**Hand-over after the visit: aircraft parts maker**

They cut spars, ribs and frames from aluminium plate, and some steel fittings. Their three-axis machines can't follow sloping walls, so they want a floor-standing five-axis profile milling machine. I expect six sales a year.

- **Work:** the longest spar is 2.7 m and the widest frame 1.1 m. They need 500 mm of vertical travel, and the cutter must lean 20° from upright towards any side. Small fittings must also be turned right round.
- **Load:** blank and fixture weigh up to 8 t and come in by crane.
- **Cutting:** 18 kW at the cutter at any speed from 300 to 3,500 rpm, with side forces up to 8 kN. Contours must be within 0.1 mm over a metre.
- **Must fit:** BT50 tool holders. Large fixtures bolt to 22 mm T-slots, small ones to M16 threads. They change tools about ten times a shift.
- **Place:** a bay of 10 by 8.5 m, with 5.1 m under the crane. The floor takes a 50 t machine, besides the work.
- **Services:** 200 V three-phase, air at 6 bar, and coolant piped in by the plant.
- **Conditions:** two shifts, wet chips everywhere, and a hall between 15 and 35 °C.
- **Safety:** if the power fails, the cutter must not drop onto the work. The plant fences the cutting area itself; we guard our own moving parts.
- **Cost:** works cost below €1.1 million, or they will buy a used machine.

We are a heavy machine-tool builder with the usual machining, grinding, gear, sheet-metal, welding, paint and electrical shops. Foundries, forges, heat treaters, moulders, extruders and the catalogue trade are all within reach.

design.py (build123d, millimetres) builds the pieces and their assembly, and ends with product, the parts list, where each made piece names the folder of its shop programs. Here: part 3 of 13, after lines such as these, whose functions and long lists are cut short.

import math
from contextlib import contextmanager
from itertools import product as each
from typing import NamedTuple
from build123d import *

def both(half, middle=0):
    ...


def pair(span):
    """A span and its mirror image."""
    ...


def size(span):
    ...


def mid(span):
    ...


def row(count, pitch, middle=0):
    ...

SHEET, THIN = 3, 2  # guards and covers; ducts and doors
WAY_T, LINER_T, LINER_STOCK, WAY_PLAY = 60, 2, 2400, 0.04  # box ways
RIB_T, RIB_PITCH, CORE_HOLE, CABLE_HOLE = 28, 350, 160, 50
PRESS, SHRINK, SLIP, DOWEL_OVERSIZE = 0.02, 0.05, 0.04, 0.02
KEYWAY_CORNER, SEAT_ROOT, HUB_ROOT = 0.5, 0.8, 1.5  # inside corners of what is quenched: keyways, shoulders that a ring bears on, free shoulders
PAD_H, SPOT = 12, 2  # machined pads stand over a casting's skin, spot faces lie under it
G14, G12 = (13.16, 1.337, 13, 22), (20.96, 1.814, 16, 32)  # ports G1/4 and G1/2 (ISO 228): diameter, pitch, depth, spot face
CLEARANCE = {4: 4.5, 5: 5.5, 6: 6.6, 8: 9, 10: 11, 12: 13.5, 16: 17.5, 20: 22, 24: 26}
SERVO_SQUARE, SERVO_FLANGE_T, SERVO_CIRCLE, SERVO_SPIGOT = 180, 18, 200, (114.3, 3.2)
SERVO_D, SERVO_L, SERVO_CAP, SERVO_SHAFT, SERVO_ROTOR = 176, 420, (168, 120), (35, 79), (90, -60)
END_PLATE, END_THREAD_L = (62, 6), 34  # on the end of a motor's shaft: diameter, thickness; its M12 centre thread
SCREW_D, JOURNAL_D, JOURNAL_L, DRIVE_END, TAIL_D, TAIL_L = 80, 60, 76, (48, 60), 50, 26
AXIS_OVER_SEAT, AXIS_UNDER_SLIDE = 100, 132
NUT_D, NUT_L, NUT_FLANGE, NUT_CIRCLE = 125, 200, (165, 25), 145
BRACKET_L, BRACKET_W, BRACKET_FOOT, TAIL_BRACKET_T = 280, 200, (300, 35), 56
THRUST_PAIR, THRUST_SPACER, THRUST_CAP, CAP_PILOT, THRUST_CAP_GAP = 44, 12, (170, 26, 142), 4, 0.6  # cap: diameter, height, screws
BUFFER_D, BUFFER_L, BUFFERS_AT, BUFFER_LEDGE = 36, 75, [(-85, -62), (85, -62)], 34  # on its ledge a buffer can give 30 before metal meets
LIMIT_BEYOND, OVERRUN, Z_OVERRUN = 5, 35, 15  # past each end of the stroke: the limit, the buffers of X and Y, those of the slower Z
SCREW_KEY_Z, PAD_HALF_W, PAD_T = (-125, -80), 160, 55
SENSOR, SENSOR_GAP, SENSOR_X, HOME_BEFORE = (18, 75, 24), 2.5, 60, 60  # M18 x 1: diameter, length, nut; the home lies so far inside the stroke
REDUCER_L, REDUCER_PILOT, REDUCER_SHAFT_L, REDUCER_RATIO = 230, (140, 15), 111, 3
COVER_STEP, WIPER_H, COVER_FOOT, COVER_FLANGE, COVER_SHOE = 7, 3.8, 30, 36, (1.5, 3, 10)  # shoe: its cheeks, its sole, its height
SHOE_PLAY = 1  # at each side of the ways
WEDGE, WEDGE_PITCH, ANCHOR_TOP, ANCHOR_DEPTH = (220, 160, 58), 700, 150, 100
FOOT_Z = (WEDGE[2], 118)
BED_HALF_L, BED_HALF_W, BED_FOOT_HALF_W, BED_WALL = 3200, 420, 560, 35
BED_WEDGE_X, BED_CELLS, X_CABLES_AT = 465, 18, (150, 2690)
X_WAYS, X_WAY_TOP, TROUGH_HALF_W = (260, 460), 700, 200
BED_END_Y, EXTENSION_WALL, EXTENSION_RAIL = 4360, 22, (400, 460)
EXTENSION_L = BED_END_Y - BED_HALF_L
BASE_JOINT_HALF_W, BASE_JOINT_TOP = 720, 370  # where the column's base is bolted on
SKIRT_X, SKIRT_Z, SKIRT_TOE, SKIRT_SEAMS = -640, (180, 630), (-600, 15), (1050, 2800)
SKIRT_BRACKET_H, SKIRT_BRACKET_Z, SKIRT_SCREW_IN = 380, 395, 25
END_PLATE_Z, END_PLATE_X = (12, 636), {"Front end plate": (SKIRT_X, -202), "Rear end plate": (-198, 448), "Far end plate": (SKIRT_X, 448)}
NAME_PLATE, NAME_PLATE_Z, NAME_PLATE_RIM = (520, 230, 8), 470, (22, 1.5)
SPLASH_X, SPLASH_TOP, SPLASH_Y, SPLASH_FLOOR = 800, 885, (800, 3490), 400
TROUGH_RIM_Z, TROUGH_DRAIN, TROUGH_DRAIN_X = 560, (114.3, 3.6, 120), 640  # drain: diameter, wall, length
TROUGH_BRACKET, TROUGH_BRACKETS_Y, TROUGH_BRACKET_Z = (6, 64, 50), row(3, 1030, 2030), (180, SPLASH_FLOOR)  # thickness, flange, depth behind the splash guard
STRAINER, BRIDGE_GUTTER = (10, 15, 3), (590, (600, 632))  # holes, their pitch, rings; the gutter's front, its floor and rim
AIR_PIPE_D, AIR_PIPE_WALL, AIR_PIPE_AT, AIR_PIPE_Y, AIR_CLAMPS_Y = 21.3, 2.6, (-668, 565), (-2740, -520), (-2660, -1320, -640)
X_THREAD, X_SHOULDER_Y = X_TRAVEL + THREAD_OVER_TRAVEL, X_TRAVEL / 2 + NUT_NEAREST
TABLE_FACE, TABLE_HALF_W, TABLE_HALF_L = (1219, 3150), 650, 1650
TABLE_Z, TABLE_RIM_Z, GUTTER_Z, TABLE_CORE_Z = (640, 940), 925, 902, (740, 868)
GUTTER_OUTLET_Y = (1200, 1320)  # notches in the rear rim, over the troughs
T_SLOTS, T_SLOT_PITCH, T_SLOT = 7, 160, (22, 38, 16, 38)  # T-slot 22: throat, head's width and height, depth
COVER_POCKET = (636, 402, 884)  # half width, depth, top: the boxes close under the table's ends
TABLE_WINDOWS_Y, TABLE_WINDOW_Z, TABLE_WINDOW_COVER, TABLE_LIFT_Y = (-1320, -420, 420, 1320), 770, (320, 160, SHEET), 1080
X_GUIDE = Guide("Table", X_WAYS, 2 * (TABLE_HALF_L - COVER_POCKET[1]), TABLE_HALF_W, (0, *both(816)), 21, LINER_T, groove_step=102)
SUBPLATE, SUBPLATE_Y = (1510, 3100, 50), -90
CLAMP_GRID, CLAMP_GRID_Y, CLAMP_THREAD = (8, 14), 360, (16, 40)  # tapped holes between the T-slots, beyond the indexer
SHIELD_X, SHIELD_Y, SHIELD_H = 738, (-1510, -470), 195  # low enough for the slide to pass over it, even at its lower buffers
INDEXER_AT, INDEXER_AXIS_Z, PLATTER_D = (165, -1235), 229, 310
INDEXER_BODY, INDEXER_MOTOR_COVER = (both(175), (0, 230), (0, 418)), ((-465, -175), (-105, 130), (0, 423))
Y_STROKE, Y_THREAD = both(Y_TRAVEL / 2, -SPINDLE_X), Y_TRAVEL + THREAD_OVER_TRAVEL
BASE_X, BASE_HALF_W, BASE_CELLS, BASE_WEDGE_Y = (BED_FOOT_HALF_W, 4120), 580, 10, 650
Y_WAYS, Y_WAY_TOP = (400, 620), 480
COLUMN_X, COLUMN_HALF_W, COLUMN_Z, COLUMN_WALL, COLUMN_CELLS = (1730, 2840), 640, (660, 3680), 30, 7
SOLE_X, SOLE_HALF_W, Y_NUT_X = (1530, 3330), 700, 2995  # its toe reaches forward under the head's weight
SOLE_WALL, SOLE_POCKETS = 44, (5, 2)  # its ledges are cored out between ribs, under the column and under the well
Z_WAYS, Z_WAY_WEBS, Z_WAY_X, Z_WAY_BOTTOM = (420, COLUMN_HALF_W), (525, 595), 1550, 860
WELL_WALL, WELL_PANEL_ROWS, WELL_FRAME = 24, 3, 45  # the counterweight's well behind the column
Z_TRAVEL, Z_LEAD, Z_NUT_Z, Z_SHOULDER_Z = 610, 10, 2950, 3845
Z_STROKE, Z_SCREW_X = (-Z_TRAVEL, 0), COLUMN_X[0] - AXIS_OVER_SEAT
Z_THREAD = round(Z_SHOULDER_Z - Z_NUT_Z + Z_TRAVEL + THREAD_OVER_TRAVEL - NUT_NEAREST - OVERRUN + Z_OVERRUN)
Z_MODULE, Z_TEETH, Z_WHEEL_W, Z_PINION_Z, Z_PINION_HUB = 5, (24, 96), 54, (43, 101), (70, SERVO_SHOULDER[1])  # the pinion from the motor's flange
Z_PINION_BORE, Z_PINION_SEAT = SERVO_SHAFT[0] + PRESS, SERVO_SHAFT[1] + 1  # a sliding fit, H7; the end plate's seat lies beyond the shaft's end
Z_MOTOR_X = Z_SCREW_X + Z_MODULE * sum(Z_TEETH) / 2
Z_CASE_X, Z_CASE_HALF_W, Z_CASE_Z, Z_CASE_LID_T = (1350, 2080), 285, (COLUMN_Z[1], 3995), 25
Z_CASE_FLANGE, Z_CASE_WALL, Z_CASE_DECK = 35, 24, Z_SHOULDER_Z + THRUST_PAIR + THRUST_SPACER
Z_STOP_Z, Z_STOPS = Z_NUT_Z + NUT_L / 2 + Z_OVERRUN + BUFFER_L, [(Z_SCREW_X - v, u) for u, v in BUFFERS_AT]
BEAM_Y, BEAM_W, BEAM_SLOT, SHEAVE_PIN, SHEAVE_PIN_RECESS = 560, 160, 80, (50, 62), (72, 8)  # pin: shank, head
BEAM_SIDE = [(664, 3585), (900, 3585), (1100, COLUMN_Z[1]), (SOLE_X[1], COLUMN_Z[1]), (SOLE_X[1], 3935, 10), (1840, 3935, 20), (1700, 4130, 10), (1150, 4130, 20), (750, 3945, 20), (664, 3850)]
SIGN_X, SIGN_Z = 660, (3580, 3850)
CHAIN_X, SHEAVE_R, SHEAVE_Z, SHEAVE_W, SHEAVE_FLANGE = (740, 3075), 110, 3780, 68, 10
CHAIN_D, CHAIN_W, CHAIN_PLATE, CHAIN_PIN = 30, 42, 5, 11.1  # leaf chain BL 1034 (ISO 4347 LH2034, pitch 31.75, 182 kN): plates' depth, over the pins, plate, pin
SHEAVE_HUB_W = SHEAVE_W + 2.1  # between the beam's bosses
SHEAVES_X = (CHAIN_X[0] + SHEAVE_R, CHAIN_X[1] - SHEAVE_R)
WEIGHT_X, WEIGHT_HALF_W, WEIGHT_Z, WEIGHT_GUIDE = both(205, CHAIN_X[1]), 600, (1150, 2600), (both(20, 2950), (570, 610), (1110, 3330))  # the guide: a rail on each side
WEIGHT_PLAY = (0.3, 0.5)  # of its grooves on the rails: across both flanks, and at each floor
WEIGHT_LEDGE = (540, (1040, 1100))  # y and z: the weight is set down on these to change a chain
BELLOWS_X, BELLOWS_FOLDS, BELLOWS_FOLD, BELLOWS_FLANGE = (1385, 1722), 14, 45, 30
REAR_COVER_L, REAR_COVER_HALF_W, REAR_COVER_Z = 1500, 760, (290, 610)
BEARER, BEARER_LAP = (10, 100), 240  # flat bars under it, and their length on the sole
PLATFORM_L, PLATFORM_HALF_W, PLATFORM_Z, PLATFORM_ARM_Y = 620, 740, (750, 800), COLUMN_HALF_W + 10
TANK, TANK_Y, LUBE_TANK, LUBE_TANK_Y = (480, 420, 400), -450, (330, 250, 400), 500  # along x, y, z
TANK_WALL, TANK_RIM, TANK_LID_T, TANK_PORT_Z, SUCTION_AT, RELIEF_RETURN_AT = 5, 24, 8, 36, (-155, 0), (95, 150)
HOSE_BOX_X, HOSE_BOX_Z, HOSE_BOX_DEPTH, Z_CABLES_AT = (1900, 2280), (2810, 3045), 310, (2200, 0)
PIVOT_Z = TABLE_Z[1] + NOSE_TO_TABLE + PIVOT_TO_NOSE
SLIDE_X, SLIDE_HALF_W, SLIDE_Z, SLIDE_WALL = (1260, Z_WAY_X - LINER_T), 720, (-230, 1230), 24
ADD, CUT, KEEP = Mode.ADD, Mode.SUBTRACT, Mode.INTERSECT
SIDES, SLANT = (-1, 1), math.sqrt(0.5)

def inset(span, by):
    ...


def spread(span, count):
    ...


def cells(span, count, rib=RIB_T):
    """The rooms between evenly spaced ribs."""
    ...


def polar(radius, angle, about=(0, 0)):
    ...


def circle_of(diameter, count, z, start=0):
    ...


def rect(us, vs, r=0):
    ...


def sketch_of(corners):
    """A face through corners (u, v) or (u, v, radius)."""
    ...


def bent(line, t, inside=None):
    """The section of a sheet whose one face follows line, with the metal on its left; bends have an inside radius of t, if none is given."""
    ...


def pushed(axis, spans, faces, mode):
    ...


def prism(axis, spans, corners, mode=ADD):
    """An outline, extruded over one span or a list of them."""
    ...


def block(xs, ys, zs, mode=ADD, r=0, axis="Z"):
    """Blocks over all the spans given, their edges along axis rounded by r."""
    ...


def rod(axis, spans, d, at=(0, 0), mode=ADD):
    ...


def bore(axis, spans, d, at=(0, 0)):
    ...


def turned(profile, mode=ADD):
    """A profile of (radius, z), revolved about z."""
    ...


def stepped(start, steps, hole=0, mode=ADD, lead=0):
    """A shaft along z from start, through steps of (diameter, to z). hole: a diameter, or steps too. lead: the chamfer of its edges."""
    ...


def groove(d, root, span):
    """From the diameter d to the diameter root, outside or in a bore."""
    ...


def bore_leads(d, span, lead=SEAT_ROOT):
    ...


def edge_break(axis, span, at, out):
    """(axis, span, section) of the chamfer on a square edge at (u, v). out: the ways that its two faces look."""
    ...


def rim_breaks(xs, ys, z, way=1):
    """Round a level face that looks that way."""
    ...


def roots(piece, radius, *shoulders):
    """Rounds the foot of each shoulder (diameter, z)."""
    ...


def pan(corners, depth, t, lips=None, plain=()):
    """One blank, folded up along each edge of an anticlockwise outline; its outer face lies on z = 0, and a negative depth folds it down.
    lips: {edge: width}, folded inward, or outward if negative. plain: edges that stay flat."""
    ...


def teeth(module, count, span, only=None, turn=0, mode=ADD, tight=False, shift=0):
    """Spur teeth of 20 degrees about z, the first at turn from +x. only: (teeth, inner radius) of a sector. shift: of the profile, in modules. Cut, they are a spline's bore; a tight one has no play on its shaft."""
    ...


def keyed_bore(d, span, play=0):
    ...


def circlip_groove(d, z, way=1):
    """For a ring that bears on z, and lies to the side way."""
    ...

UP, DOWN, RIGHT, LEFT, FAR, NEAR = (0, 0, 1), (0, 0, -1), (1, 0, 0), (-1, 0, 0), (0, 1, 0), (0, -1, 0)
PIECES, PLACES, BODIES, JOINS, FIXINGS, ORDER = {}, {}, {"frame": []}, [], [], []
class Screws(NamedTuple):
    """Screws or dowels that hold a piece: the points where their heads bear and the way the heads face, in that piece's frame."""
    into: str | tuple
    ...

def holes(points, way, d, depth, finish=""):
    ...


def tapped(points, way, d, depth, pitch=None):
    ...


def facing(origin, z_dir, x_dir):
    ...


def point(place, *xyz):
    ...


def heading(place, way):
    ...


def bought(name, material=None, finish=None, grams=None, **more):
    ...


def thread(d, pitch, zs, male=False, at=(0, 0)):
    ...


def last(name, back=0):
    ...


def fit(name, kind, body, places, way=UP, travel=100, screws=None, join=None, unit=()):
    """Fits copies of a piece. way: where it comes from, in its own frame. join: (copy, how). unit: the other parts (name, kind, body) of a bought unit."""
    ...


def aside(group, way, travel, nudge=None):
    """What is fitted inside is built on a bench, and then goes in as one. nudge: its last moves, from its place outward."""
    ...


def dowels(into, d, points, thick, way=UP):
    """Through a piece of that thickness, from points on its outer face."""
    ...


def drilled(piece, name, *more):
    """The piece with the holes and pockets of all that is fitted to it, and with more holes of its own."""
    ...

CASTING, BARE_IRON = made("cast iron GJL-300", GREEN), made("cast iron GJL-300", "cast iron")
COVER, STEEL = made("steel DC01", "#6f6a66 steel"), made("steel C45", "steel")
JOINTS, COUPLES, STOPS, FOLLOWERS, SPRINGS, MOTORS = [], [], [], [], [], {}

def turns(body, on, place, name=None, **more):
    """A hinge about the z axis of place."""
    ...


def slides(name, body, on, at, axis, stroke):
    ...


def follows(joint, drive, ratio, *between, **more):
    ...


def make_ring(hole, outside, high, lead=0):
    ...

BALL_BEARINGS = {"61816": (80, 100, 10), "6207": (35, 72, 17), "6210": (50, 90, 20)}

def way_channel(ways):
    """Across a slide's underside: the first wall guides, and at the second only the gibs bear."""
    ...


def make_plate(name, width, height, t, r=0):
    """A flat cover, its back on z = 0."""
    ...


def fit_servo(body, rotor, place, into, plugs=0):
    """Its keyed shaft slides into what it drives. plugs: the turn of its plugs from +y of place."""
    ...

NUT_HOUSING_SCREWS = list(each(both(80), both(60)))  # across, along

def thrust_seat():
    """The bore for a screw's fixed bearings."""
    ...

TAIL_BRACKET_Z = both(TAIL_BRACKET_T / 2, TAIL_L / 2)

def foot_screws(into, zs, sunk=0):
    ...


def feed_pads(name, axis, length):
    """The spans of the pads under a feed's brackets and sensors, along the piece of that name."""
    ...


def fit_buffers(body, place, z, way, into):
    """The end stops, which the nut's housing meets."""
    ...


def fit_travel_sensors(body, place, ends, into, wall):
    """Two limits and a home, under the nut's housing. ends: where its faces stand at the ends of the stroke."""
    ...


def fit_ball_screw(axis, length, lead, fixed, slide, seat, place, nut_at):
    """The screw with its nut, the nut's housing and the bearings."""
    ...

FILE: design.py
def fit_feed(axis, length, lead, fixed, slide, seat, place, nut_at):
    """A level feed: servo, planetary reducer, coupling and screw in line."""
    rotor, reducer = f"{axis} screw", place * Pos(0, 0, -BRACKET_L)
    sold = "planetary gearbox, 180 square, ratio 3, 600 N m"
    pins = dowels(seat, 16, [(x, BRACKET_FOOT[1] + SPOT - AXIS_OVER_SEAT, -BRACKET_L / 2) for x in both(128)], BRACKET_FOOT[1] + SPOT, FAR)
    fit_travel_sensors(fixed, place, inset((BUFFER_LEDGE, length + TAIL_BRACKET_Z[0]), BUFFER_L + OVERRUN), seat, PAD_T)
    with aside(f"{axis} feed", UP, 300):
        screw = fit_ball_screw(axis, length, lead, fixed, slide, seat, place, nut_at)
        fit("Drive bracket", BARE_IRON, fixed, place, DOWN, 200, [foot_screws(seat, inset((-BRACKET_L, 0), 40), SPOT), pins])
        fit_buffers(fixed, place, BUFFER_LEDGE, 1, "Drive bracket")
        fit("Coupling", bought("steel disc coupling, 500 N m, keyed bores 48", "steel", "steel", 5500), rotor, place, DOWN, 220, join=(screw, "press"))
        taps = [thread(12, 1.75, (-REDUCER_L, 23 - REDUCER_L), at=p) for p in circle_of(SERVO_CIRCLE, 4, 0, 45)]
        fit("Reducer housing", bought(sold, "steel and aluminium", "dark grey paint", 24000, threads=taps), fixed, reducer, DOWN, 140,
            Screws("Drive bracket", "Cap", 12, 35, SERVO_FLANGE_T, circle_of(SERVO_CIRCLE, 4, -SERVO_FLANGE_T, 45), DOWN),
            unit=[("Reducer shaft", bought(sold, "alloy steel 42CrMo4", "steel", 4500), rotor), ("Reducer hub", bought(sold, "steel", "steel", 1800), f"{axis} motor")])
        JOINS.append([last("Coupling"), last("Reducer shaft"), "press"])
        MOTORS[axis] = fit_servo(fixed, f"{axis} motor", reducer * Pos(0, 0, -REDUCER_L), "Reducer housing", -90)
    turns(rotor, fixed, place)
    turns(f"{axis} motor", fixed, place)
    follows(f"{axis} motor", rotor, REDUCER_RATIO, last("Reducer hub"), last("Reducer shaft"), unit=True)


# ---- Telescopic covers
def make_cover_box(name, cover, k):
    """Top and sides; the first box has a folded end, the last a flange for the slide."""
    half, top, length = cover.half + k * COVER_STEP, cover.top + k * COVER_STEP, cover.lengths[k]
    flanged = k == len(cover.lengths) - 1
    with BuildPart() as box:
        prism("Y", (2 * SHEET * (k == 0), length - 2 * SHEET * flanged), bent([(half, cover.skirt), (half, top), (-half, top), (-half, cover.skirt)], SHEET))
        if k == 0:
            prism("X", both(half - 2 * SHEET), bent([(3 * SHEET, top), (0, top), (0, cover.skirt)], SHEET))
            block(pair((half - SHEET, half)), (SHEET + 0.2, 3 * SHEET), (cover.skirt, top - 2 * SHEET))
            block(both(half - SHEET - 0.2), (0, SHEET), (cover.skirt, top - 2 * SHEET))
        if flanged:
            prism("X", both(half - 2 * SHEET), bent([(length - 3 * SHEET, top - SHEET), (length, top - SHEET), (length, top + COVER_FLANGE)], SHEET))
        return drilled(box, name)


def make_cover_panel(name, cover, k):
    """A box's back panel: it rides on the ways, and its rim is caught by the next box's wiper. A fixed box's has a foot."""
    half, top, length = cover.half + k * COVER_STEP + SHEET, cover.top + k * COVER_STEP + SHEET, cover.lengths[k]
    with BuildPart() as panel:
        if k >= cover.still:
            block(both(half), (length, length + SHEET), (cover.skirt, top), r=8, axis="Y")
            block(both(cover.ways + SHOE_PLAY + COVER_SHOE[1]), (length, length + SHEET), (cover.skirt, COVER_SHOE[1]), CUT)
        else:
            prism("X", both(half - SHEET), bent([(length, top), (length, 0), (length + COVER_FOOT, 0)], SHEET))
        return drilled(panel, name)


def make_cover_shoe(cover):
    """Lines the edge of a back panel, which lies from y = 0, and runs on the ways' face and sides."""
    (cheek, sole, high), half = COVER_SHOE, cover.ways + SHOE_PLAY
    with BuildPart() as shoe:
        block(both(half + high), (-cheek, SHEET + cheek), (10 - WAY_T, high))
        block(both(half + high), (0, SHEET), (10 - WAY_T, high), CUT)
        block(both(half + sole), (0, SHEET), (10 - WAY_T, sole))
        block(both(half), (-cheek, SHEET + cheek), (-WAY_T, WAY_PLAY), CUT)
    return shoe.part


def make_cover_glider(cover):
    """Bonded along the foot of a back panel's rim, over which it stands; it also cushions the wiper that draws the box out."""
    with BuildPart() as glider:
        block(both(cover.half - 10), (-cover.glider, 0), (0, COVER_STEP - SHEET - 0.1))
    return glider.part


def make_cover_wiper(cover, k):
    """Along the top and down both sides."""
    top, half, width, high = cover.top + k * COVER_STEP - SHEET, cover.half + k * COVER_STEP - SHEET, cover.wiper, WIPER_H
    with BuildPart() as wiper:
        prism("Y", (0, width), [(half, cover.skirt), (half, top, SHEET), (-half, top, SHEET), (-half, cover.skirt)])
        block(both(half - high), (0, width), (cover.skirt, top - high), CUT)
        prism("X", both(half - high), [(-4, top - high), (0, top - high), (0, top)])
    return wiper.part


def fit_telescope(axis, label, cover, place, ends, fixed, slide, seat, carrier, nudge=None, nudged=0):
    """place: the fixed box. ends: the boxes' outer ends as drawn. nudge: the last moves of the box that is slid under something."""
    count = len(ends)
    for k, end in enumerate(ends):
        box, at = f"{axis} cover box {k + 1}", place * Pos(0, end, 0)
        body = fixed if k < cover.still else slide if k == count - 1 else f"{label} {k + 1} telescope"
        half, top, length = cover.half + k * COVER_STEP, cover.top + k * COVER_STEP, cover.lengths[k]
        flange = Screws(carrier, "Button", 8, 16, SHEET, [(x, length - SHEET, top + COVER_FLANGE - 16) for x in spread(both(half - 90), cover.screws)], NEAR)
        foot = Screws(seat, "Button", 8, 16, SHEET, [(x, length + COVER_FOOT - 13, SHEET) for x in both(cover.ways - 30)])
        with aside(f"{label} box {k + 1}", heading(place, UP), top - cover.skirt + 10, nudge if k == nudged else None):
            fit(box, COVER, body, at, screws=flange if k == count - 1 else None)
            if k < count - 1:
                fit(f"{axis} cover panel {k + 1}", COVER, body, at, FAR, screws=foot if k < cover.still else None, join=(last(box), "weld"))  # MAG stitches, 25 in 150, from the middle outward
            if cover.still <= k < count - 1:
                fit(f"{axis} cover shoe", bought(f"slide strip for a 3 mm edge, cut to {2 * (cover.ways + WAY_T)}", "PA6", "black plastic"), body, at * Pos(0, length, 0), DOWN, 200, join=(last(f"{axis} cover panel {k + 1}"), "glue"))
            if cover.glider and 0 < k < count - 1:
                fit(f"{axis} cover glider", bought(f"slide strip {cover.glider} x 4, etched for bonding, cut to {2 * (cover.half - 10)}", "PTFE slideway liner", "#3f6f68 plastic"), body, at * Pos(0, length, top), travel=20, join=(last(box), "glue"))
            if k:
                fit(f"{axis} cover wiper {k + 1}", bought(f"polyurethane cover wiper, cut to {2 * (half + top - cover.skirt)}", "rubber PU", "#c9c4b8 rubber"), body, at, DOWN, 20, join=(last(box), "glue"))


def hang_boxes(axis, cover, place, ends, fixed):
    """An upright cover: each box sinks by its weight, until it hangs from the one above."""
    for k in range(len(ends) - 2, 0, -1):
        body, landed = f"{axis} {k + 1} telescope", cover.shut[k] - ends[k]
        slides(body, body, fixed, point(place, 0, ends[k] + cover.lengths[k], 0), UP, (landed, 0))
        FOLLOWERS.append({"joint": body, "between": [f"{axis} cover panel {k + 1}-1", f"{axis} cover wiper {k + 2}-1"], "toward": -1})


def drag_boxes(axis, label, cover, place, ends, fixed, shut_at, stroke):
    """A level cover. shut_at: the axis's position with this cover closed; stroke: its range."""
    count, along = len(ends), heading(place, FAR)
    shares = [(shut - end) / shut_at for shut, end in zip(cover.shut, ends[:-1])] + [1]
    for k in range(count - 2, cover.still - 1, -1):  # each box is dragged by the next
        body, share = f"{label} {k + 1} telescope", shares[k]
        slides(body, body, fixed, point(place, 0, ends[k] + cover.lengths[k], 0), along, inset(sorted(share * s for s in inset(stroke, -OVERRUN)), -0.5))
        follows(body, axis if k == count - 2 else f"{label} {k + 2} telescope", share / shares[k + 1], last(f"{axis} cover box {k + 1}"), last(f"{axis} cover box {k + 2}"))


# ---- Bed and table
def make_levelling_wedge():
    """With its anchor bolt, which is bonded into a hole in the foundation."""
    length, width, high = WEDGE
    with BuildPart() as wedge:
        block(both(length / 2), both(width / 2), (0, high), r=6)
        for near, far in ((0.24, 0.4), (0.735, 0.575)):  # the partings between base, wedge and top
            prism("Y", pair((width / 2 - 1, width / 2)), [(-length / 2, near * high), (length / 2, far * high), (length / 2, far * high + 1.5), (-length / 2, near * high + 1.5)], CUT)
        rod("Z", (-ANCHOR_DEPTH, ANCHOR_TOP), 20)
        prism("X", (-length / 2 - 14.4, -length / 2), [polar(12 / math.cos(math.pi / 6), 60 * k, (0, high / 2)) for k in range(6)])
    return wedge.part


def screw_seat(way_top):
    return way_top + LINER_T - AXIS_UNDER_SLIDE - AXIS_OVER_SEAT


def way_casting(half_l, half_w, foot_half_w, ways, top, count, pads):
    """A ribbed box along y, with two box ways and a trough for the screw between them."""
    ys, seat = both(half_l), screw_seat(top)
    side = [(foot_half_w, FOOT_Z[0]), (foot_half_w, FOOT_Z[1], 10), (half_w, FOOT_Z[1], 15), (half_w, top - WAY_T), (ways[1], top - WAY_T), (ways[1], top),
            (ways[0], top), (ways[0], top - WAY_T / 2, 10), (TROUGH_HALF_W, top - WAY_T / 2, 15), (TROUGH_HALF_W, seat - PAD_H, 20)]
    prism("Y", ys, side + [(-u, *rest) for u, *rest in side[::-1]])
    rooms = [both((RIB_PITCH - RIB_T) / 2, y) for y in row(count, RIB_PITCH)]
    block(pair((TROUGH_HALF_W + RIB_T, half_w - BED_WALL)), rooms, (FOOT_Z[0] + BED_WALL, top - WAY_T - 5), CUT, 25, "Y")
    block(both(TROUGH_HALF_W), rooms, (FOOT_Z[0] - 30, seat - PAD_H - 30), CUT, 25, "Y")
    block(both(PAD_HALF_W), pads, (seat - PAD_T, seat))
    block(both(110), (mid(rooms[0]), mid(rooms[-1])), (seat - PAD_T - 70, seat - PAD_T), CUT, 30, "Y")  # a way for the sensors' cables
    return [mid(room) for room in rooms]


BED_ANCHORS = [(x, y) for x in both(BED_WEDGE_X) for y in row(9, WEDGE_PITCH) if x < 0 or abs(y) > BASE_JOINT_HALF_W]
EXTENSION_ANCHORS = [(x, EXTENSION_L - 160) for x in both(300)]


def anchor_holes(anchors):
    return holes([(*at, FOOT_Z[0]) for at in anchors], UP, CLEARANCE[20], size(FOOT_Z))

def cast_bed():
    rooms = way_casting(BED_HALF_L, BED_HALF_W, BED_FOOT_HALF_W, X_WAYS, X_WAY_TOP, BED_CELLS, feed_pads("Bed", "X", X_THREAD))
    bore("X", both(BED_HALF_W), CORE_HOLE, [(y, 270) for y in rooms])  # to empty the sand, and for lifting bars
    bore("Z", (FOOT_Z[0], screw_seat(X_WAY_TOP)), CABLE_HOLE, X_CABLES_AT)
    block((BED_HALF_W, BED_FOOT_HALF_W), both(BASE_JOINT_HALF_W), (FOOT_Z[0], BASE_JOINT_TOP))
    block((BED_HALF_W, BED_FOOT_HALF_W), cells(both(BASE_JOINT_HALF_W - 100), 4), (FOOT_Z[0] + 45, BASE_JOINT_TOP - BED_WALL), CUT, 25, "X")


def make_bed():
    with BuildPart() as bed:
        cast_bed()
        return drilled(bed, "Bed", anchor_holes(BED_ANCHORS))


def cast_bed_extension():
    top, inner = X_WAY_TOP - WAY_T - 4, BED_HALF_W - EXTENSION_WALL
    block(both(BED_HALF_W), (0, EXTENSION_L), (FOOT_Z[0], top))
    block(both(inner), cells((30, EXTENSION_L - 25), 2, EXTENSION_WALL), (FOOT_Z[0] + 30, top), CUT, 30)
    rod("Z", FOOT_Z, 64, EXTENSION_ANCHORS)
    block(both(220), cells((90, EXTENSION_L - 85), 2, 140), FOOT_Z, CUT, 60)
    block(pair((inner, BED_HALF_W)), (0, EXTENSION_L), (top, X_WAY_TOP))
    block(pair(EXTENSION_RAIL), (0, EXTENSION_L), (X_WAY_TOP - 30, X_WAY_TOP))
    bore("X", both(BED_HALF_W), 1.5 * CORE_HOLE, (820, 380))


def make_bed_extension():
    """Carries the closed covers beyond the ways; y = 0 is its joint with the bed."""
    with BuildPart() as extension:
        cast_bed_extension()
        return drilled(extension, "Bed extension", anchor_holes(EXTENSION_ANCHORS))


def make_skirt_bracket():
    """About its middle height; x = 0 is the bed's wall."""
    reach = SKIRT_X + SHEET + BED_HALF_W
    with BuildPart() as bracket:
        prism("Z", both(SKIRT_BRACKET_H / 2), bent([(reach, 45), (reach, -45), (-5, -45), (-5, -90)], 5))
        return drilled(bracket, "Skirt bracket")


def make_skirt(name, length):
    with BuildPart() as skirt:
        prism("Y", both(length / 2 - 1), bent([(SKIRT_X + 45, SKIRT_Z[1]), (SKIRT_X, SKIRT_Z[1]), (SKIRT_X, SKIRT_Z[0]), SKIRT_TOE], SHEET))
        return drilled(skirt, name)


def make_middle_skirt():
    return make_skirt("Middle skirt", 2 * SKIRT_SEAMS[0])


def make_side_skirt():
    return make_skirt("Side skirt", size(SKIRT_SEAMS))


def make_end_skirt():
    return make_skirt("End skirt", BED_END_Y - SKIRT_SEAMS[1])


def make_end_plate(name):
    return make_plate(name, size(END_PLATE_X[name]), size(END_PLATE_Z), SHEET)


NAME_OUTLINE = rect(*(both(side / 2) for side in NAME_PLATE[:2]), 10)
NAME_FIELD = rect(*(both(side / 2 - NAME_PLATE_RIM[0]) for side in NAME_PLATE[:2]), 12)


def make_name_plate():
    """A sunk field in a raised rim."""
    t = NAME_PLATE[2]
    with BuildPart() as plate:
        prism("Z", (0, t), NAME_OUTLINE)
        prism("Z", (t - NAME_PLATE_RIM[1], t), NAME_FIELD, CUT)
        return drilled(plate, "Name plate")


def make_chip_trough():
    """Behind the bed; its back is the splash guard."""
    hole, pitch, rings = STRAINER
    with BuildPart() as trough:
        prism("Y", both(size(SPLASH_Y) / 2), bent([(BED_HALF_W, TROUGH_RIM_Z), (BED_HALF_W, SPLASH_FLOOR), (SPLASH_X, SPLASH_FLOOR), (SPLASH_X, SPLASH_TOP - SHEET), (SPLASH_X + 30, SPLASH_TOP - SHEET)], SHEET))
        bore("Z", (SPLASH_FLOOR, SPLASH_FLOOR + SHEET), hole, [polar(n * pitch, 60 * k / max(n, 1), (TROUGH_DRAIN_X, 0)) for n in range(rings + 1) for k in range(max(6 * n, 1))])
        return drilled(trough, "Chip trough")


def make_trough_bracket():
    """A knee under the trough and up the back of its splash guard; its flange bears on the bed."""
    (t, flange, deep), (low, high), top = TROUGH_BRACKET, TROUGH_BRACKET_Z, SPLASH_TOP - 15
    root, back = BED_HALF_W + 3 * t, SPLASH_X + deep
    with BuildPart() as bracket:
        prism("Z", TROUGH_BRACKET_Z, bent([(BED_HALF_W, flange), (BED_HALF_W, 0), (root, 0)], t))
        prism("Y", (0, t), [(root, low), (root + deep, low), (back, high - deep, 20), (back, high), (SPLASH_X + deep / 2, top), (SPLASH_X, top), (SPLASH_X, high, SHEET), (root, high)])
        return drilled(bracket, "Trough bracket")


def make_trough_end():
    with BuildPart() as plate:
        prism("Y", both(SHEET / 2), rect((BED_HALF_W, SPLASH_X), (SPLASH_FLOOR, TROUGH_RIM_Z), 2 * SHEET))
    return plate.part


def make_trough_drain():
    """Takes the return hose to the coolant tank."""
    d, wall, length = TROUGH_DRAIN
    with BuildPart() as drain:
        stepped(-length, [(d, 0)], d - 2 * wall)
    return drain.part


def make_splash_bridge():
    """A gutter under the table's rear edge, over the column's base; it spills into both troughs."""
    front, (floor, rim) = BRIDGE_GUTTER
    with BuildPart() as bridge:
        prism("Y", both(SPLASH_Y[0] + 60), bent([(front, rim), (front, floor), (SPLASH_X - SHEET, floor), (SPLASH_X - SHEET, SPLASH_TOP - 30)], SHEET))
        return drilled(bridge, "Splash bridge")


def make_air_pipe():
    with BuildPart() as pipe:
        stepped(0, [(AIR_PIPE_D, size(AIR_PIPE_Y))], AIR_PIPE_D - 2 * AIR_PIPE_WALL)
    return pipe.part


def make_pipe_clamp():
    """Its foot is z = 0; the pipe runs along y."""
    high = SKIRT_X - AIR_PIPE_AT[0]
    with BuildPart() as clamp:
        block(both(30), both(15), (0, high + 18), r=6)
        bore("Y", both(15), AIR_PIPE_D, (0, high))
        return drilled(clamp, "Pipe clamp")


def make_air_cock():
    """A ball valve with a hose coupler; the pipe's end is z = 0."""
    with BuildPart() as cock:
        prism("Z", (-14, 50), [polar(18, 60 * k) for k in range(6)])
        stepped(50, [(20, 62), (27, 100)])
        rod("X", (0, 36), 14, (0, 20))
        block((36, 40), both(9), (8, 110), r=6, axis="X")
        stepped(-14, [(AIR_PIPE_D, 0), (12, 100)], mode=CUT)
    return cock.part


def cast_table():
    xs, ys, top, slide_l = both(TABLE_HALF_W), both(TABLE_HALF_L), TABLE_Z[1], X_GUIDE.length / 2
    block(xs, ys, (TABLE_Z[0], TABLE_RIM_Z), r=6)
    block(inset(xs, 16), inset(ys, 24), (GUTTER_Z, top), CUT, 15)  # coolant gutter
    block((TABLE_FACE[0] / 2, xs[1]), pair(GUTTER_OUTLET_Y), (GUTTER_Z, top), CUT)
    block(both(TABLE_FACE[0] / 2), both(TABLE_FACE[1] / 2), (GUTTER_Z, top))
    block(way_channel(X_WAYS), ys, (TABLE_Z[0], X_WAY_TOP + LINER_T), CUT)
    block(both(COVER_POCKET[0]), pair((slide_l, TABLE_HALF_L)), (TABLE_Z[0], COVER_POCKET[2]), CUT)
    rooms_x = [*pair((130, 340)), *pair((340 + RIB_T, TABLE_HALF_W - BED_WALL))]
    rooms_y = cells(both(slide_l - BED_WALL), 7)
    off_nut = [room for room in rooms_y if abs(mid(room)) > NUT_L]
    block([*rooms_x, both(130 - RIB_T)], rooms_y, TABLE_CORE_Z, CUT, 25)
    rod("Z", TABLE_CORE_Z, 64, NUT_HOUSING_SCREWS)
    bore("Y", both(NUT_L + RIB_T), 90, (0, mid(TABLE_CORE_Z)))
    bore("Y", both(slide_l - 100), 90, [(mid(x), mid(TABLE_CORE_Z)) for x in rooms_x])
    bore("X", pair((300, 400)), 90, [(mid(y), mid(TABLE_CORE_Z)) for y in rooms_y])
    bore("Z", (X_WAY_TOP, TABLE_CORE_Z[0]), 100, [(x, mid(y)) for x in row(3, 195) for y in off_nut])
    windows = [both(120, y) for y in TABLE_WINDOWS_Y[1:3]] + pair((slide_l + 12, TABLE_WINDOWS_Y[-1] + 120))
    block((xs[0], xs[0] + BED_WALL + 30), windows, (TABLE_CORE_Z[0] + 5, TABLE_WINDOW_Z + 50), CUT, 20, "X")  # to empty the sand, and to reach the ways' wipers


def t_slot(x):
    (throat, head, head_h, deep), top = T_SLOT, TABLE_Z[1]
    side = [(head / 2, top - deep), (head / 2, top - deep + head_h), (throat / 2, top - deep + head_h), (throat / 2, top + 1)]
    return [(x + u, z) for u, z in side] + [(x - u, z) for u, z in side[::-1]]


def table_breaks():
    """Round its face, along the lips of its slots, and under both sides."""
    (xs, ys), (low, top) = (both(side / 2) for side in TABLE_FACE), TABLE_Z
    lips = [edge_break("Y", ys, (x + side * T_SLOT[0] / 2, top), (-side, 1)) for x in row(T_SLOTS, T_SLOT_PITCH) for side in SIDES]
    return rim_breaks(xs, ys, top) + lips + [edge_break("Y", both(TABLE_HALF_L), (side * TABLE_HALF_W, low), (side, -1)) for side in SIDES]


def make_table():
    lifting = [holes([(side * TABLE_HALF_W, y, 705) for y in both(TABLE_LIFT_Y)], (-side, 0, 0), 50, 70, "flat") for side in SIDES]
    with BuildPart() as table:
        cast_table()
        pushed("Y", both(TABLE_FACE[1] / 2), [sketch_of(t_slot(x)) for x in row(T_SLOTS, T_SLOT_PITCH)], CUT)
        for edge in table_breaks():
            prism(*edge, CUT)
        return drilled(table, "Table", *lifting)


SUBPLATE_BOLTS = [(x, y) for x in both(2 * T_SLOT_PITCH) for y in row(4, 700, 200)]


def make_t_nut():
    """T-nut 22, M20; the table's face is z = 0."""
    with BuildPart() as nut:
        block(both(17.5), both(17.5), (-36, -22))
        block(both(10.8), both(17.5), (-22, -8))
        bore("Z", (-36, -8), 20)
    return nut.part


def make_chip_shield():
    length = size(SHIELD_Y)
    with BuildPart() as shield:
        prism("Y", (0, length), bent([(-60, 0), (0, 0), (0, SHIELD_H)], THIN))
        prism("X", both(THIN), [(0, 10), (130, SHIELD_H), (0, SHIELD_H)], CUT)
        return drilled(shield, "Chip shield")


def subplate_breaks():
    """All twelve edges."""
    xs, ys, zs = both(SUBPLATE[0] / 2), both(SUBPLATE[1] / 2), (0, SUBPLATE[2])
    corners = [edge_break("Z", zs, at, out) for at, out in zip(each(xs, ys), each(SIDES, SIDES))]
    return rim_breaks(xs, ys, zs[1]) + rim_breaks(xs, ys, zs[0], -1) + corners


def make_subplate():
    width, length, t = SUBPLATE
    grid = [(x, y, t) for x in row(CLAMP_GRID[0], T_SLOT_PITCH) for y in row(CLAMP_GRID[1], T_SLOT_PITCH, CLAMP_GRID_Y)]
    with BuildPart() as plate:
        block(both(width / 2), both(length / 2), (0, t))
        for edge in subplate_breaks():
            prism(*edge, CUT)
        return drilled(plate, "Subplate", tapped(grid, DOWN, *CLAMP_THREAD))


def make_table_window_cover():
    return make_plate("Table window cover", *TABLE_WINDOW_COVER, r=12)


def make_indexer_body():
    """The platter's axis runs along y; the sole is z = 0."""
    xs, ys, zs = INDEXER_BODY
    with BuildPart() as body:
        block(xs, ys, zs, r=22, axis="Y")
        block(*INDEXER_MOTOR_COVER, r=8)
        block((xs[0] - 55, xs[0]), (INDEXER_MOTOR_COVER[1][0], 0), INDEXER_MOTOR_COVER[2], CUT)
        block(xs, (ys[0] - 45, ys[1] + 45), (0, 25))
        bore("Y", ys, 180.1, (0, INDEXER_AXIS_Z))
        bore("Y", (0, 12), PLATTER_D + 4, (0, INDEXER_AXIS_Z))
        bore("Y", (0, 8), 22, [(x, z) for x in both(145) for z in both(155, INDEXER_AXIS_Z)])
        front = INDEXER_MOTOR_COVER[1][0]
        rod("Y", (front - 28, front), 36, [(-315, 340), (-315, 250), (-380, 250), (-315, 160)])  # cable glands and the brake's air fittings
        rod("Z", (130, 370), 16, (-315, front - 20))
        return drilled(body, "Indexer body")


def make_indexer_platter():
    with BuildPart() as platter:
        rod("Y", (-22, 11.9), PLATTER_D, (0, INDEXER_AXIS_Z))
        rod("Y", (0, INDEXER_BODY[1][1]), 180, (0, INDEXER_AXIS_Z))
        bore("Y", (-22, INDEXER_BODY[1][1]), 82.5, (0, INDEXER_AXIS_Z))
        with Locations(facing((0, -22, INDEXER_AXIS_Z), NEAR, RIGHT)), PolarLocations(115, 6):
            Box(100, 16, 24, mode=CUT)
    return platter.part


# ---- Column and its base
BASE_ANCHORS = [(x, y) for x in both(BASE_WEDGE_Y) for y in row(5, WEDGE_PITCH)]


def cast_column_base():
    half = size(BASE_X) / 2
    rooms = way_casting(half, BASE_HALF_W, BASE_JOINT_HALF_W, Y_WAYS, Y_WAY_TOP, BASE_CELLS, feed_pads("Column base", "Y", Y_THREAD))
    bore("X", pair((BASE_HALF_W - 60, BASE_HALF_W)), CORE_HOLE, [(y, 250) for y in rooms])
    bore("X", both(TROUGH_HALF_W + 60), 60, [(y, 150) for y in rooms])
    block(pair((BASE_HALF_W - 10, BASE_JOINT_HALF_W)), (-half, 50 - half), (FOOT_Z[0], BASE_JOINT_TOP))


def make_column_base():
    """Along y, about its middle; the flange at -y goes against the bed."""
    with BuildPart() as base:
        cast_column_base()
        return drilled(base, "Column base", anchor_holes(BASE_ANCHORS))


WELL_PANEL = (COLUMN_HALF_W - 2, size(COLUMN_Z) / WELL_PANEL_ROWS - 2, SHEET)
WELL_PANELS_AT = list(each(both(COLUMN_HALF_W / 2), row(WELL_PANEL_ROWS, size(COLUMN_Z) / WELL_PANEL_ROWS, mid(COLUMN_Z))))


def column_pads():
    """Under the Z screw's tail bracket and lower limit, and under its upper sensors."""
    return [feed_pads("Column", "Z", Z_THREAD)[1], both(110, Z_NUT_Z + NUT_L / 2 - HOME_BEFORE / 2)]


def cast_column():
    ys, back, sole_z = both(COLUMN_HALF_W), SOLE_X[1] - SHEET, Y_WAY_TOP + LINER_T
    block((COLUMN_X[0], back), ys, COLUMN_Z)
    block((COLUMN_X[0], COLUMN_X[0] + PAD_H), both(Z_WAY_WEBS[0]), (Z_WAY_BOTTOM, COLUMN_Z[1]), CUT)
    block((COLUMN_X[0], COLUMN_X[0] + PAD_H), both(PAD_HALF_W), column_pads())
    block(SOLE_X, both(SOLE_HALF_W), (Y_WAY_TOP - WAY_T, COLUMN_Z[0]))
    block(SOLE_X, way_channel(Y_WAYS), (Y_WAY_TOP - WAY_T, sole_z), CUT)
    block((Z_WAY_X, Z_WAY_X + WAY_T), pair(Z_WAYS), (Z_WAY_BOTTOM, COLUMN_Z[1]))
    block((Z_WAY_X + WAY_T, COLUMN_X[0]), pair(Z_WAY_WEBS), (Z_WAY_BOTTOM, COLUMN_Z[1]))
    rooms = cells((sole_z + 50, COLUMN_Z[1] - 45), COLUMN_CELLS, 22)
    block(inset((COLUMN_X[0] + PAD_H, COLUMN_X[1]), COLUMN_WALL), inset(ys, COLUMN_WALL), rooms, CUT, 40)
    front, rear = inset(SOLE_X, SOLE_WALL)
    block((front, COLUMN_X[0]), cells(both(Y_WAYS[0] - RIB_T), 2), (sole_z, COLUMN_Z[0] - SOLE_WALL), CUT, 15)
    pockets = cells((COLUMN_X[0] + PAD_H, COLUMN_X[1] - COLUMN_WALL), SOLE_POCKETS[0]) + cells((COLUMN_X[1], rear), SOLE_POCKETS[1])
    block(pockets, pair((mid(Y_WAYS), SOLE_HALF_W - SOLE_WALL)), (rooms[0][0], COLUMN_Z[0] - SOLE_WALL), CUT, 15)
    block(inset(COLUMN_X, 170), inset(ys, 170), (mid(rooms[0]), mid(rooms[-1])), CUT, 150)  # leaves ring ribs
    block((COLUMN_X[1] - COLUMN_WALL, COLUMN_X[1]), both(300), [inset(z, 70) for z in rooms], CUT, 100, "X")  # to empty the sand
    block((COLUMN_X[1], back - WELL_WALL), inset(ys, WELL_WALL), (sole_z + 48, COLUMN_Z[1]), CUT, 15)
    block((back - WELL_WALL, back), [both(WELL_PANEL[0] / 2 - WELL_FRAME, y) for y in both(COLUMN_HALF_W / 2)],
          [both(WELL_PANEL[1] / 2 - WELL_FRAME, z) for _, z in WELL_PANELS_AT[:WELL_PANEL_ROWS]], CUT, 40, "X")
    block(inset(WEIGHT_GUIDE[0], -10), pair((WEIGHT_GUIDE[1][1], ys[1] - WELL_WALL)), (WEIGHT_LEDGE[1][1], WEIGHT_GUIDE[2][1] + 10))
    block((COLUMN_X[1], back - WELL_WALL), pair((WEIGHT_LEDGE[0], ys[1] - WELL_WALL)), WEIGHT_LEDGE[1])
    bore("Y", (ys[0], ys[0] + COLUMN_WALL), CABLE_HOLE, (mid(HOSE_BOX_X), mid(HOSE_BOX_Z)))
    bore("Z", (mid(rooms[-1]), COLUMN_Z[1]), CABLE_HOLE, Z_CABLES_AT)
    block((Z_STOPS[0][0] - 25, COLUMN_X[0] + PAD_H), [both(28, y) for _, y in Z_STOPS], (Z_STOP_Z, Z_STOP_Z + 90))


def make_column():
    eyes = [(x, y, COLUMN_Z[1]) for x in (Z_CASE_X[1] + 90, COLUMN_X[1] - 110) for y in both(380)]
    with BuildPart() as column:
        cast_column()
        return drilled(column, "Column", tapped(eyes, DOWN, 36, 45))


def cast_z_gear_case():
    ys, flange, wall = both(Z_CASE_HALF_W), Z_CASE_Z[0] + Z_CASE_FLANGE + SPOT, Z_CASE_WALL
    (front, back), (before, behind), sides = inset(Z_CASE_X, wall), both(wall / 2, Z_SCREW_X), pair((wall / 2, Z_CASE_HALF_W - wall))
    block(Z_CASE_X, both(BEAM_Y - BEAM_W / 2 - 2), (Z_CASE_Z[0], flange))
    block(Z_CASE_X, ys, Z_CASE_Z, r=60)
    block((front, back), inset(ys, wall), (Z_CASE_DECK, Z_CASE_Z[1]), CUT, 36)  # the oil bath
    block((front, before), sides, (flange, Z_CASE_DECK - wall), CUT, 36)
    block([(front + 80, before), (behind, back)], sides, (Z_CASE_Z[0], Z_CASE_DECK - wall), CUT, 36)
    rod("Z", (Z_CASE_Z[0], Z_CASE_DECK), 230, (Z_SCREW_X, 0))
    bore("Z", (Z_CASE_Z[0], Z_SHOULDER_Z - CAP_PILOT), THRUST_CAP[0] + 12, (Z_SCREW_X, 0))
    bore("Z", (Z_CASE_Z[0], Z_CASE_DECK), thrust_seat()[0][0], (Z_SCREW_X, 0))


def make_z_gear_case():
    """x and z as on the column. Its flange is also the upper seat of the bellows."""
    with BuildPart() as case:
        cast_z_gear_case()
        bore("Z", (Z_CASE_Z[0], Z_SHOULDER_Z + THRUST_PAIR), thrust_seat()[1][0], (Z_SCREW_X, 0))
        return drilled(case, "Z gear case", tapped([(mid(Z_CASE_X) - 30, y, Z_CASE_Z[0]) for y in both(380)], UP, 16, Z_CASE_FLANGE + SPOT))  # for eye bolts


Z_LID_Z = (Z_CASE_Z[1], Z_CASE_Z[1] + Z_CASE_LID_T)


def cast_z_case_lid():
    block(Z_CASE_X, both(Z_CASE_HALF_W), Z_LID_Z, r=60)
    bore("Z", Z_LID_Z, SERVO_SPIGOT[0], (Z_MOTOR_X, 0))


def make_z_case_lid():
    with BuildPart() as lid:
        cast_z_case_lid()
        return drilled(lid, "Z case lid", tapped([(mid(Z_CASE_X) + 60, y, Z_LID_Z[1]) for y in both(200)], DOWN, 10, 19))  # for eye bolts


def webbed(hub, rim, span, web):
    """Recesses both sides of a wheel between these diameters."""
    for face, floor in zip(span, both(web / 2, mid(span))):
        slope = abs(floor - face)
        turned([(hub / 2, face), (hub / 2 + slope, floor), (rim / 2 - slope, floor), (rim / 2, face)], CUT)


def make_z_wheel():
    zs, web = (0, Z_WHEEL_W), 20
    with BuildPart() as wheel:
        teeth(Z_MODULE, Z_TEETH[1], zs)
        webbed(100, 430, zs, web)
        keyed_bore(DRIVE_END[0], zs)
        return drilled(wheel, "Z wheel", holes(circle_of(270, 4, mid(zs) + web / 2, 45), DOWN, 25, web))  # for slings and a puller


def make_motor_pinion(module, count, zs, hub, whole, shaft, hole, turn, recess=None):
    """Keyed, and held by a plate on the shaft's end. recess: the span of that plate's room."""
    with BuildPart() as pinion:
        teeth(module, count, zs, turn=turn)
        stepped(whole[0], [(hub, whole[1])], lead=1)
        roots(pinion, SEAT_ROOT, *((hub, z) for z in zs))
        keyed_bore(shaft, whole, hole - shaft)
        bore_leads(hole, whole)
        if recess:
            bore("Z", recess, END_PLATE[0] + 2)
    return pinion.part


def make_shaft_end_plate():
    return make_ring(CLEARANCE[12], *END_PLATE, 0.5)


def fit_end_plate(body, place, gear):
    fit("Shaft end plate", STEEL, body, place, travel=40, screws=Screws(gear, "Cap", 12, 35, END_PLATE[1], [(0, 0, END_PLATE[1])]))


def make_z_pinion():
    """It slides onto the servo's shaft by hand, and the end plate clamps it against the shoulder: 100 N m, with thread locker."""
    return make_motor_pinion(Z_MODULE, Z_TEETH[0], Z_PINION_Z, Z_PINION_HUB[0], (Z_PINION_HUB[1], Z_PINION_Z[1]), SERVO_SHAFT[0], Z_PINION_BORE, 180 / Z_TEETH[0], (Z_PINION_SEAT, Z_PINION_Z[1]))


SHEAVES_AT = [(x, SHEAVE_Z) for x in SHEAVES_X]


def cast_top_beam():
    prism("Y", both(BEAM_W / 2), BEAM_SIDE)
    prism("Y", both(BEAM_SLOT / 2), [(CHAIN_X[0] - 40, SIGN_Z[0]), (SOLE_X[1] - 35, SIGN_Z[0]), (SOLE_X[1] - 35, SHEAVE_Z + 136, 40), (CHAIN_X[0] - 40, SHEAVE_Z + 136, 140)], CUT)
    prism("Y", both(BEAM_SLOT / 2), [(900, SHEAVE_Z), (1790, SHEAVE_Z), (1790, 3945, 30), (1682, 4098, 30), (1157, 4098, 30), (900, 3979, 30)], CUT)
    rod("Y", pair((SHEAVE_HUB_W / 2, BEAM_W / 2)), 62, SHEAVES_AT)


def make_top_beam():
    """Carries a chain from the slide to the counterweight; x and z as on the column."""
    eyes = [(x, 58, BEAM_SIDE[4][1]) for x in (2000, 2600)] + [(1400, -58, BEAM_SIDE[6][1])]
    with BuildPart() as beam:
        cast_top_beam()
        bore("Y", both(BEAM_W / 2), SHEAVE_PIN[0], SHEAVES_AT)
        bore("Y", pair((BEAM_W / 2 - SHEAVE_PIN_RECESS[1], BEAM_W / 2)), SHEAVE_PIN_RECESS[0], SHEAVES_AT)
        return drilled(beam, "Top beam", tapped(eyes, DOWN, 16, 34))


def make_sheave():
    tread, half, seat = SHEAVE_R - CHAIN_D / 2, SHEAVE_W / 2, BALL_BEARINGS["6210"][1] - PRESS
    with BuildPart() as sheave:
        stepped(-half, [(2 * (tread + SHEAVE_FLANGE), half)], [(seat, 19 - half), (80, half - 19), (seat, half)], lead=1)
        groove(2 * (tread + SHEAVE_FLANGE + 1), 2 * tread, both(CHAIN_W / 2 + 3))
    return sheave.part


def make_sheave_pin():
    seat = BEAM_W / 2 - SHEAVE_PIN_RECESS[1]
    with BuildPart() as pin:
        stepped(-BEAM_W / 2, [(SHEAVE_PIN[0] - PRESS, seat), (SHEAVE_PIN[1], BEAM_W / 2)], lead=1.5)
        circlip_groove(SHEAVE_PIN[0], -seat, -1)
    return pin.part


def make_front_board():
    with BuildPart() as board:
        prism("Y", both(COLUMN_HALF_W), bent([(SIGN_X, SIGN_Z[1]), (SIGN_X, SIGN_Z[0] - 4), (SIGN_X + 40, SIGN_Z[0] - 4)], 4))
        return drilled(board, "Front board")


def make_well_panel():
    return make_plate("Well panel", *WELL_PANEL)


def cast_counterweight():
    block(WEIGHT_X, both(WEIGHT_HALF_W), WEIGHT_Z, r=20)


WEIGHT_GROOVE = (inset(WEIGHT_GUIDE[0], -WEIGHT_PLAY[0] / 2), (WEIGHT_GUIDE[1][0] - WEIGHT_PLAY[1], WEIGHT_HALF_W))


def make_counterweight():
    with BuildPart() as weight:
        cast_counterweight()
        block(WEIGHT_GROOVE[0], pair(WEIGHT_GROOVE[1]), WEIGHT_Z, CUT)
        return drilled(weight, "Counterweight", tapped([(CHAIN_X[1], y, WEIGHT_Z[1]) for y in (*both(BEAM_Y), *both(200))], DOWN, 30, 75))  # chain anchors and lifting eyes


def make_weight_rail():
    """A greased wear bar, bedded plumb on its cast pad in epoxy, that the weight's milled groove slides on; y = 0 is its face toward the weight."""
    xs, ys, zs = WEIGHT_GUIDE
    with BuildPart() as rail:
        block(both(size(xs) / 2), (0, size(ys)), zs)
        return drilled(rail, "Weight rail")


def make_chain_anchor():
    """Screwed in until both chains pull alike; its lock nut is drawn where it is set."""
    with BuildPart() as anchor:
        stepped(-55, [(30, 34)])
        prism("Z", (0, 15), [p[:2] for p in circle_of(53, 6, 0)])
        block(both(22), both(24), (34, 90), r=8, axis="Y")
        block(both(22), [both(CHAIN_PLATE / 2 + 0.2, y) for y in row(3, 2 * CHAIN_PLATE)], (54, 90), CUT)
        bore("Y", both(24), CHAIN_PIN, (0, 90 - CHAIN_D / 2))
    return anchor.part


def make_bellows():
    """Closed, from the slide's top at z = 0."""
    high, deep, half = COLUMN_Z[1] - PIVOT_Z - SLIDE_Z[1], size(BELLOWS_X), COLUMN_HALF_W + BELLOWS_FOLD + 6
    folds = [(z, (BELLOWS_FOLD - 3) * (n % 2)) for n, z in enumerate(spread((0, high), 2 * BELLOWS_FOLDS + 1))]

    def zigzag(by):
        with BuildPart() as form:
            prism("X", (0, deep), [(by + d - half, z) for z, d in folds] + [(half - by - d, z) for z, d in folds[::-1]])
            prism("Y", both(half), [(deep, 0), (deep, high), *((by + d, z) for z, d in folds[::-1])], KEEP)
        return form.part

    with BuildPart() as bellows:
        add(zigzag(0))
        add(zigzag(6), mode=CUT)
        block((-BELLOWS_FLANGE, BELLOWS_FOLD), both(half), [(0, SHEET), (high - SHEET, high)])
        return drilled(bellows, "Bellows")


def make_rear_cover():
    """Runs with the column, over the rear of the ways and the Y drive; x = 0 is the column's back."""
    low, top = REAR_COVER_Z
    with BuildPart() as cover:
        prism("X", (2 * SHEET, REAR_COVER_L), bent([(REAR_COVER_HALF_W, low), (REAR_COVER_HALF_W, top), (-REAR_COVER_HALF_W, top), (-REAR_COVER_HALF_W, low)], SHEET))
        prism("Y", both(SOLE_HALF_W), bent([(0, top + 45), (0, top - SHEET), (3 * SHEET, top - SHEET)], SHEET))
        return drilled(cover, "Rear cover")

def make_cover_bearer():
    with BuildPart() as bearer:
        block((-BEARER_LAP, REAR_COVER_L), both(BEARER[0] / 2), both(BEARER[1] / 2))
        return drilled(bearer, "Cover bearer")


def make_rear_cover_end():
    with BuildPart() as end:
        block((REAR_COVER_L, REAR_COVER_L + SHEET), both(REAR_COVER_HALF_W), REAR_COVER_Z, r=6, axis="X")
        block((REAR_COVER_L, REAR_COVER_L + SHEET), (-270, 450), (0, REAR_COVER_Z[1] - 95), CUT, 45, "X")
    return end.part


def make_platform_arm():
    """x = 0 is the column's back."""
    with BuildPart() as arm:
        prism("Y", both(PLATFORM_ARM_Y - COLUMN_HALF_W), [(-300, COLUMN_Z[0] + 10), (0, COLUMN_Z[0] + 10), (PLATFORM_L - 20, PLATFORM_Z[0]), (PLATFORM_L - 20, PLATFORM_Z[1] - 5), (-300, PLATFORM_Z[1] - 5)])
        return drilled(arm, "Platform arm")


def make_tray(name, xs, ys, depth, t, plain=()):
    with BuildPart() as tray:
        pan(rect(xs, ys), depth, t, plain=plain)
        return drilled(tray, name)


def make_platform():
    return make_tray("Platform", (32, PLATFORM_L), both(PLATFORM_HALF_W), -size(PLATFORM_Z), 5, plain=(3,))


def make_tank(name, sizes):
    """One of two equal halves, folded from its end wall on z = 0; the floor is y = 0. They and their corners are welded oil-tight."""
    length, width, height = sizes
    with BuildPart() as half:
        pan(rect(both(width / 2), (0, height)), length / 2, TANK_WALL)
        block(both(width / 2 - 2 * TANK_RIM), (height - TANK_WALL, height), (2 * TANK_RIM, length), CUT, 15, "Y")
        return drilled(half, name, tapped((0, TANK_PORT_Z, 0), UP, G12[0], TANK_WALL, G12[1]))


def make_tank_lid(name, sizes, suction):
    with BuildPart() as lid:
        block(both(sizes[0] / 2), both(sizes[1] / 2), (0, TANK_LID_T), r=10)
        bore("Z", (0, TANK_LID_T), *suction)
        return drilled(lid, name)


def make_hydraulic_tank_lid():
    return make_tank_lid("Hydraulic tank lid", TANK, (66, SUCTION_AT))


def make_lube_tank_lid():
    return make_tank_lid("Lube tank lid", LUBE_TANK, (42,))


def make_level_gauge():
    """An elbow with a vented sight tube, which rises along y."""
    with BuildPart() as gauge:
        stepped(-12, [(G12[0], 0), (28, 36)], lead=1)
        rod("Y", (0, 300), 18, (0, 22))
        bore("Z", (-12, 26), 10)
        bore("Y", (0, 300), 10, (0, 22))
    return gauge.part


def make_return_filter():
    """Its inlet faces -y; it drains through its stud."""
    with BuildPart() as can:
        stepped(-200, [(18, -14), (G12[0], 0), (36, 14), (84, 52), (76, 160)], lead=2)
        rod("Y", (-56, 0), 28, (0, 33))
        bore("Z", (-200, 40), 12)
        bore("Y", (-56, 0), 12, (0, 33))
    return can.part
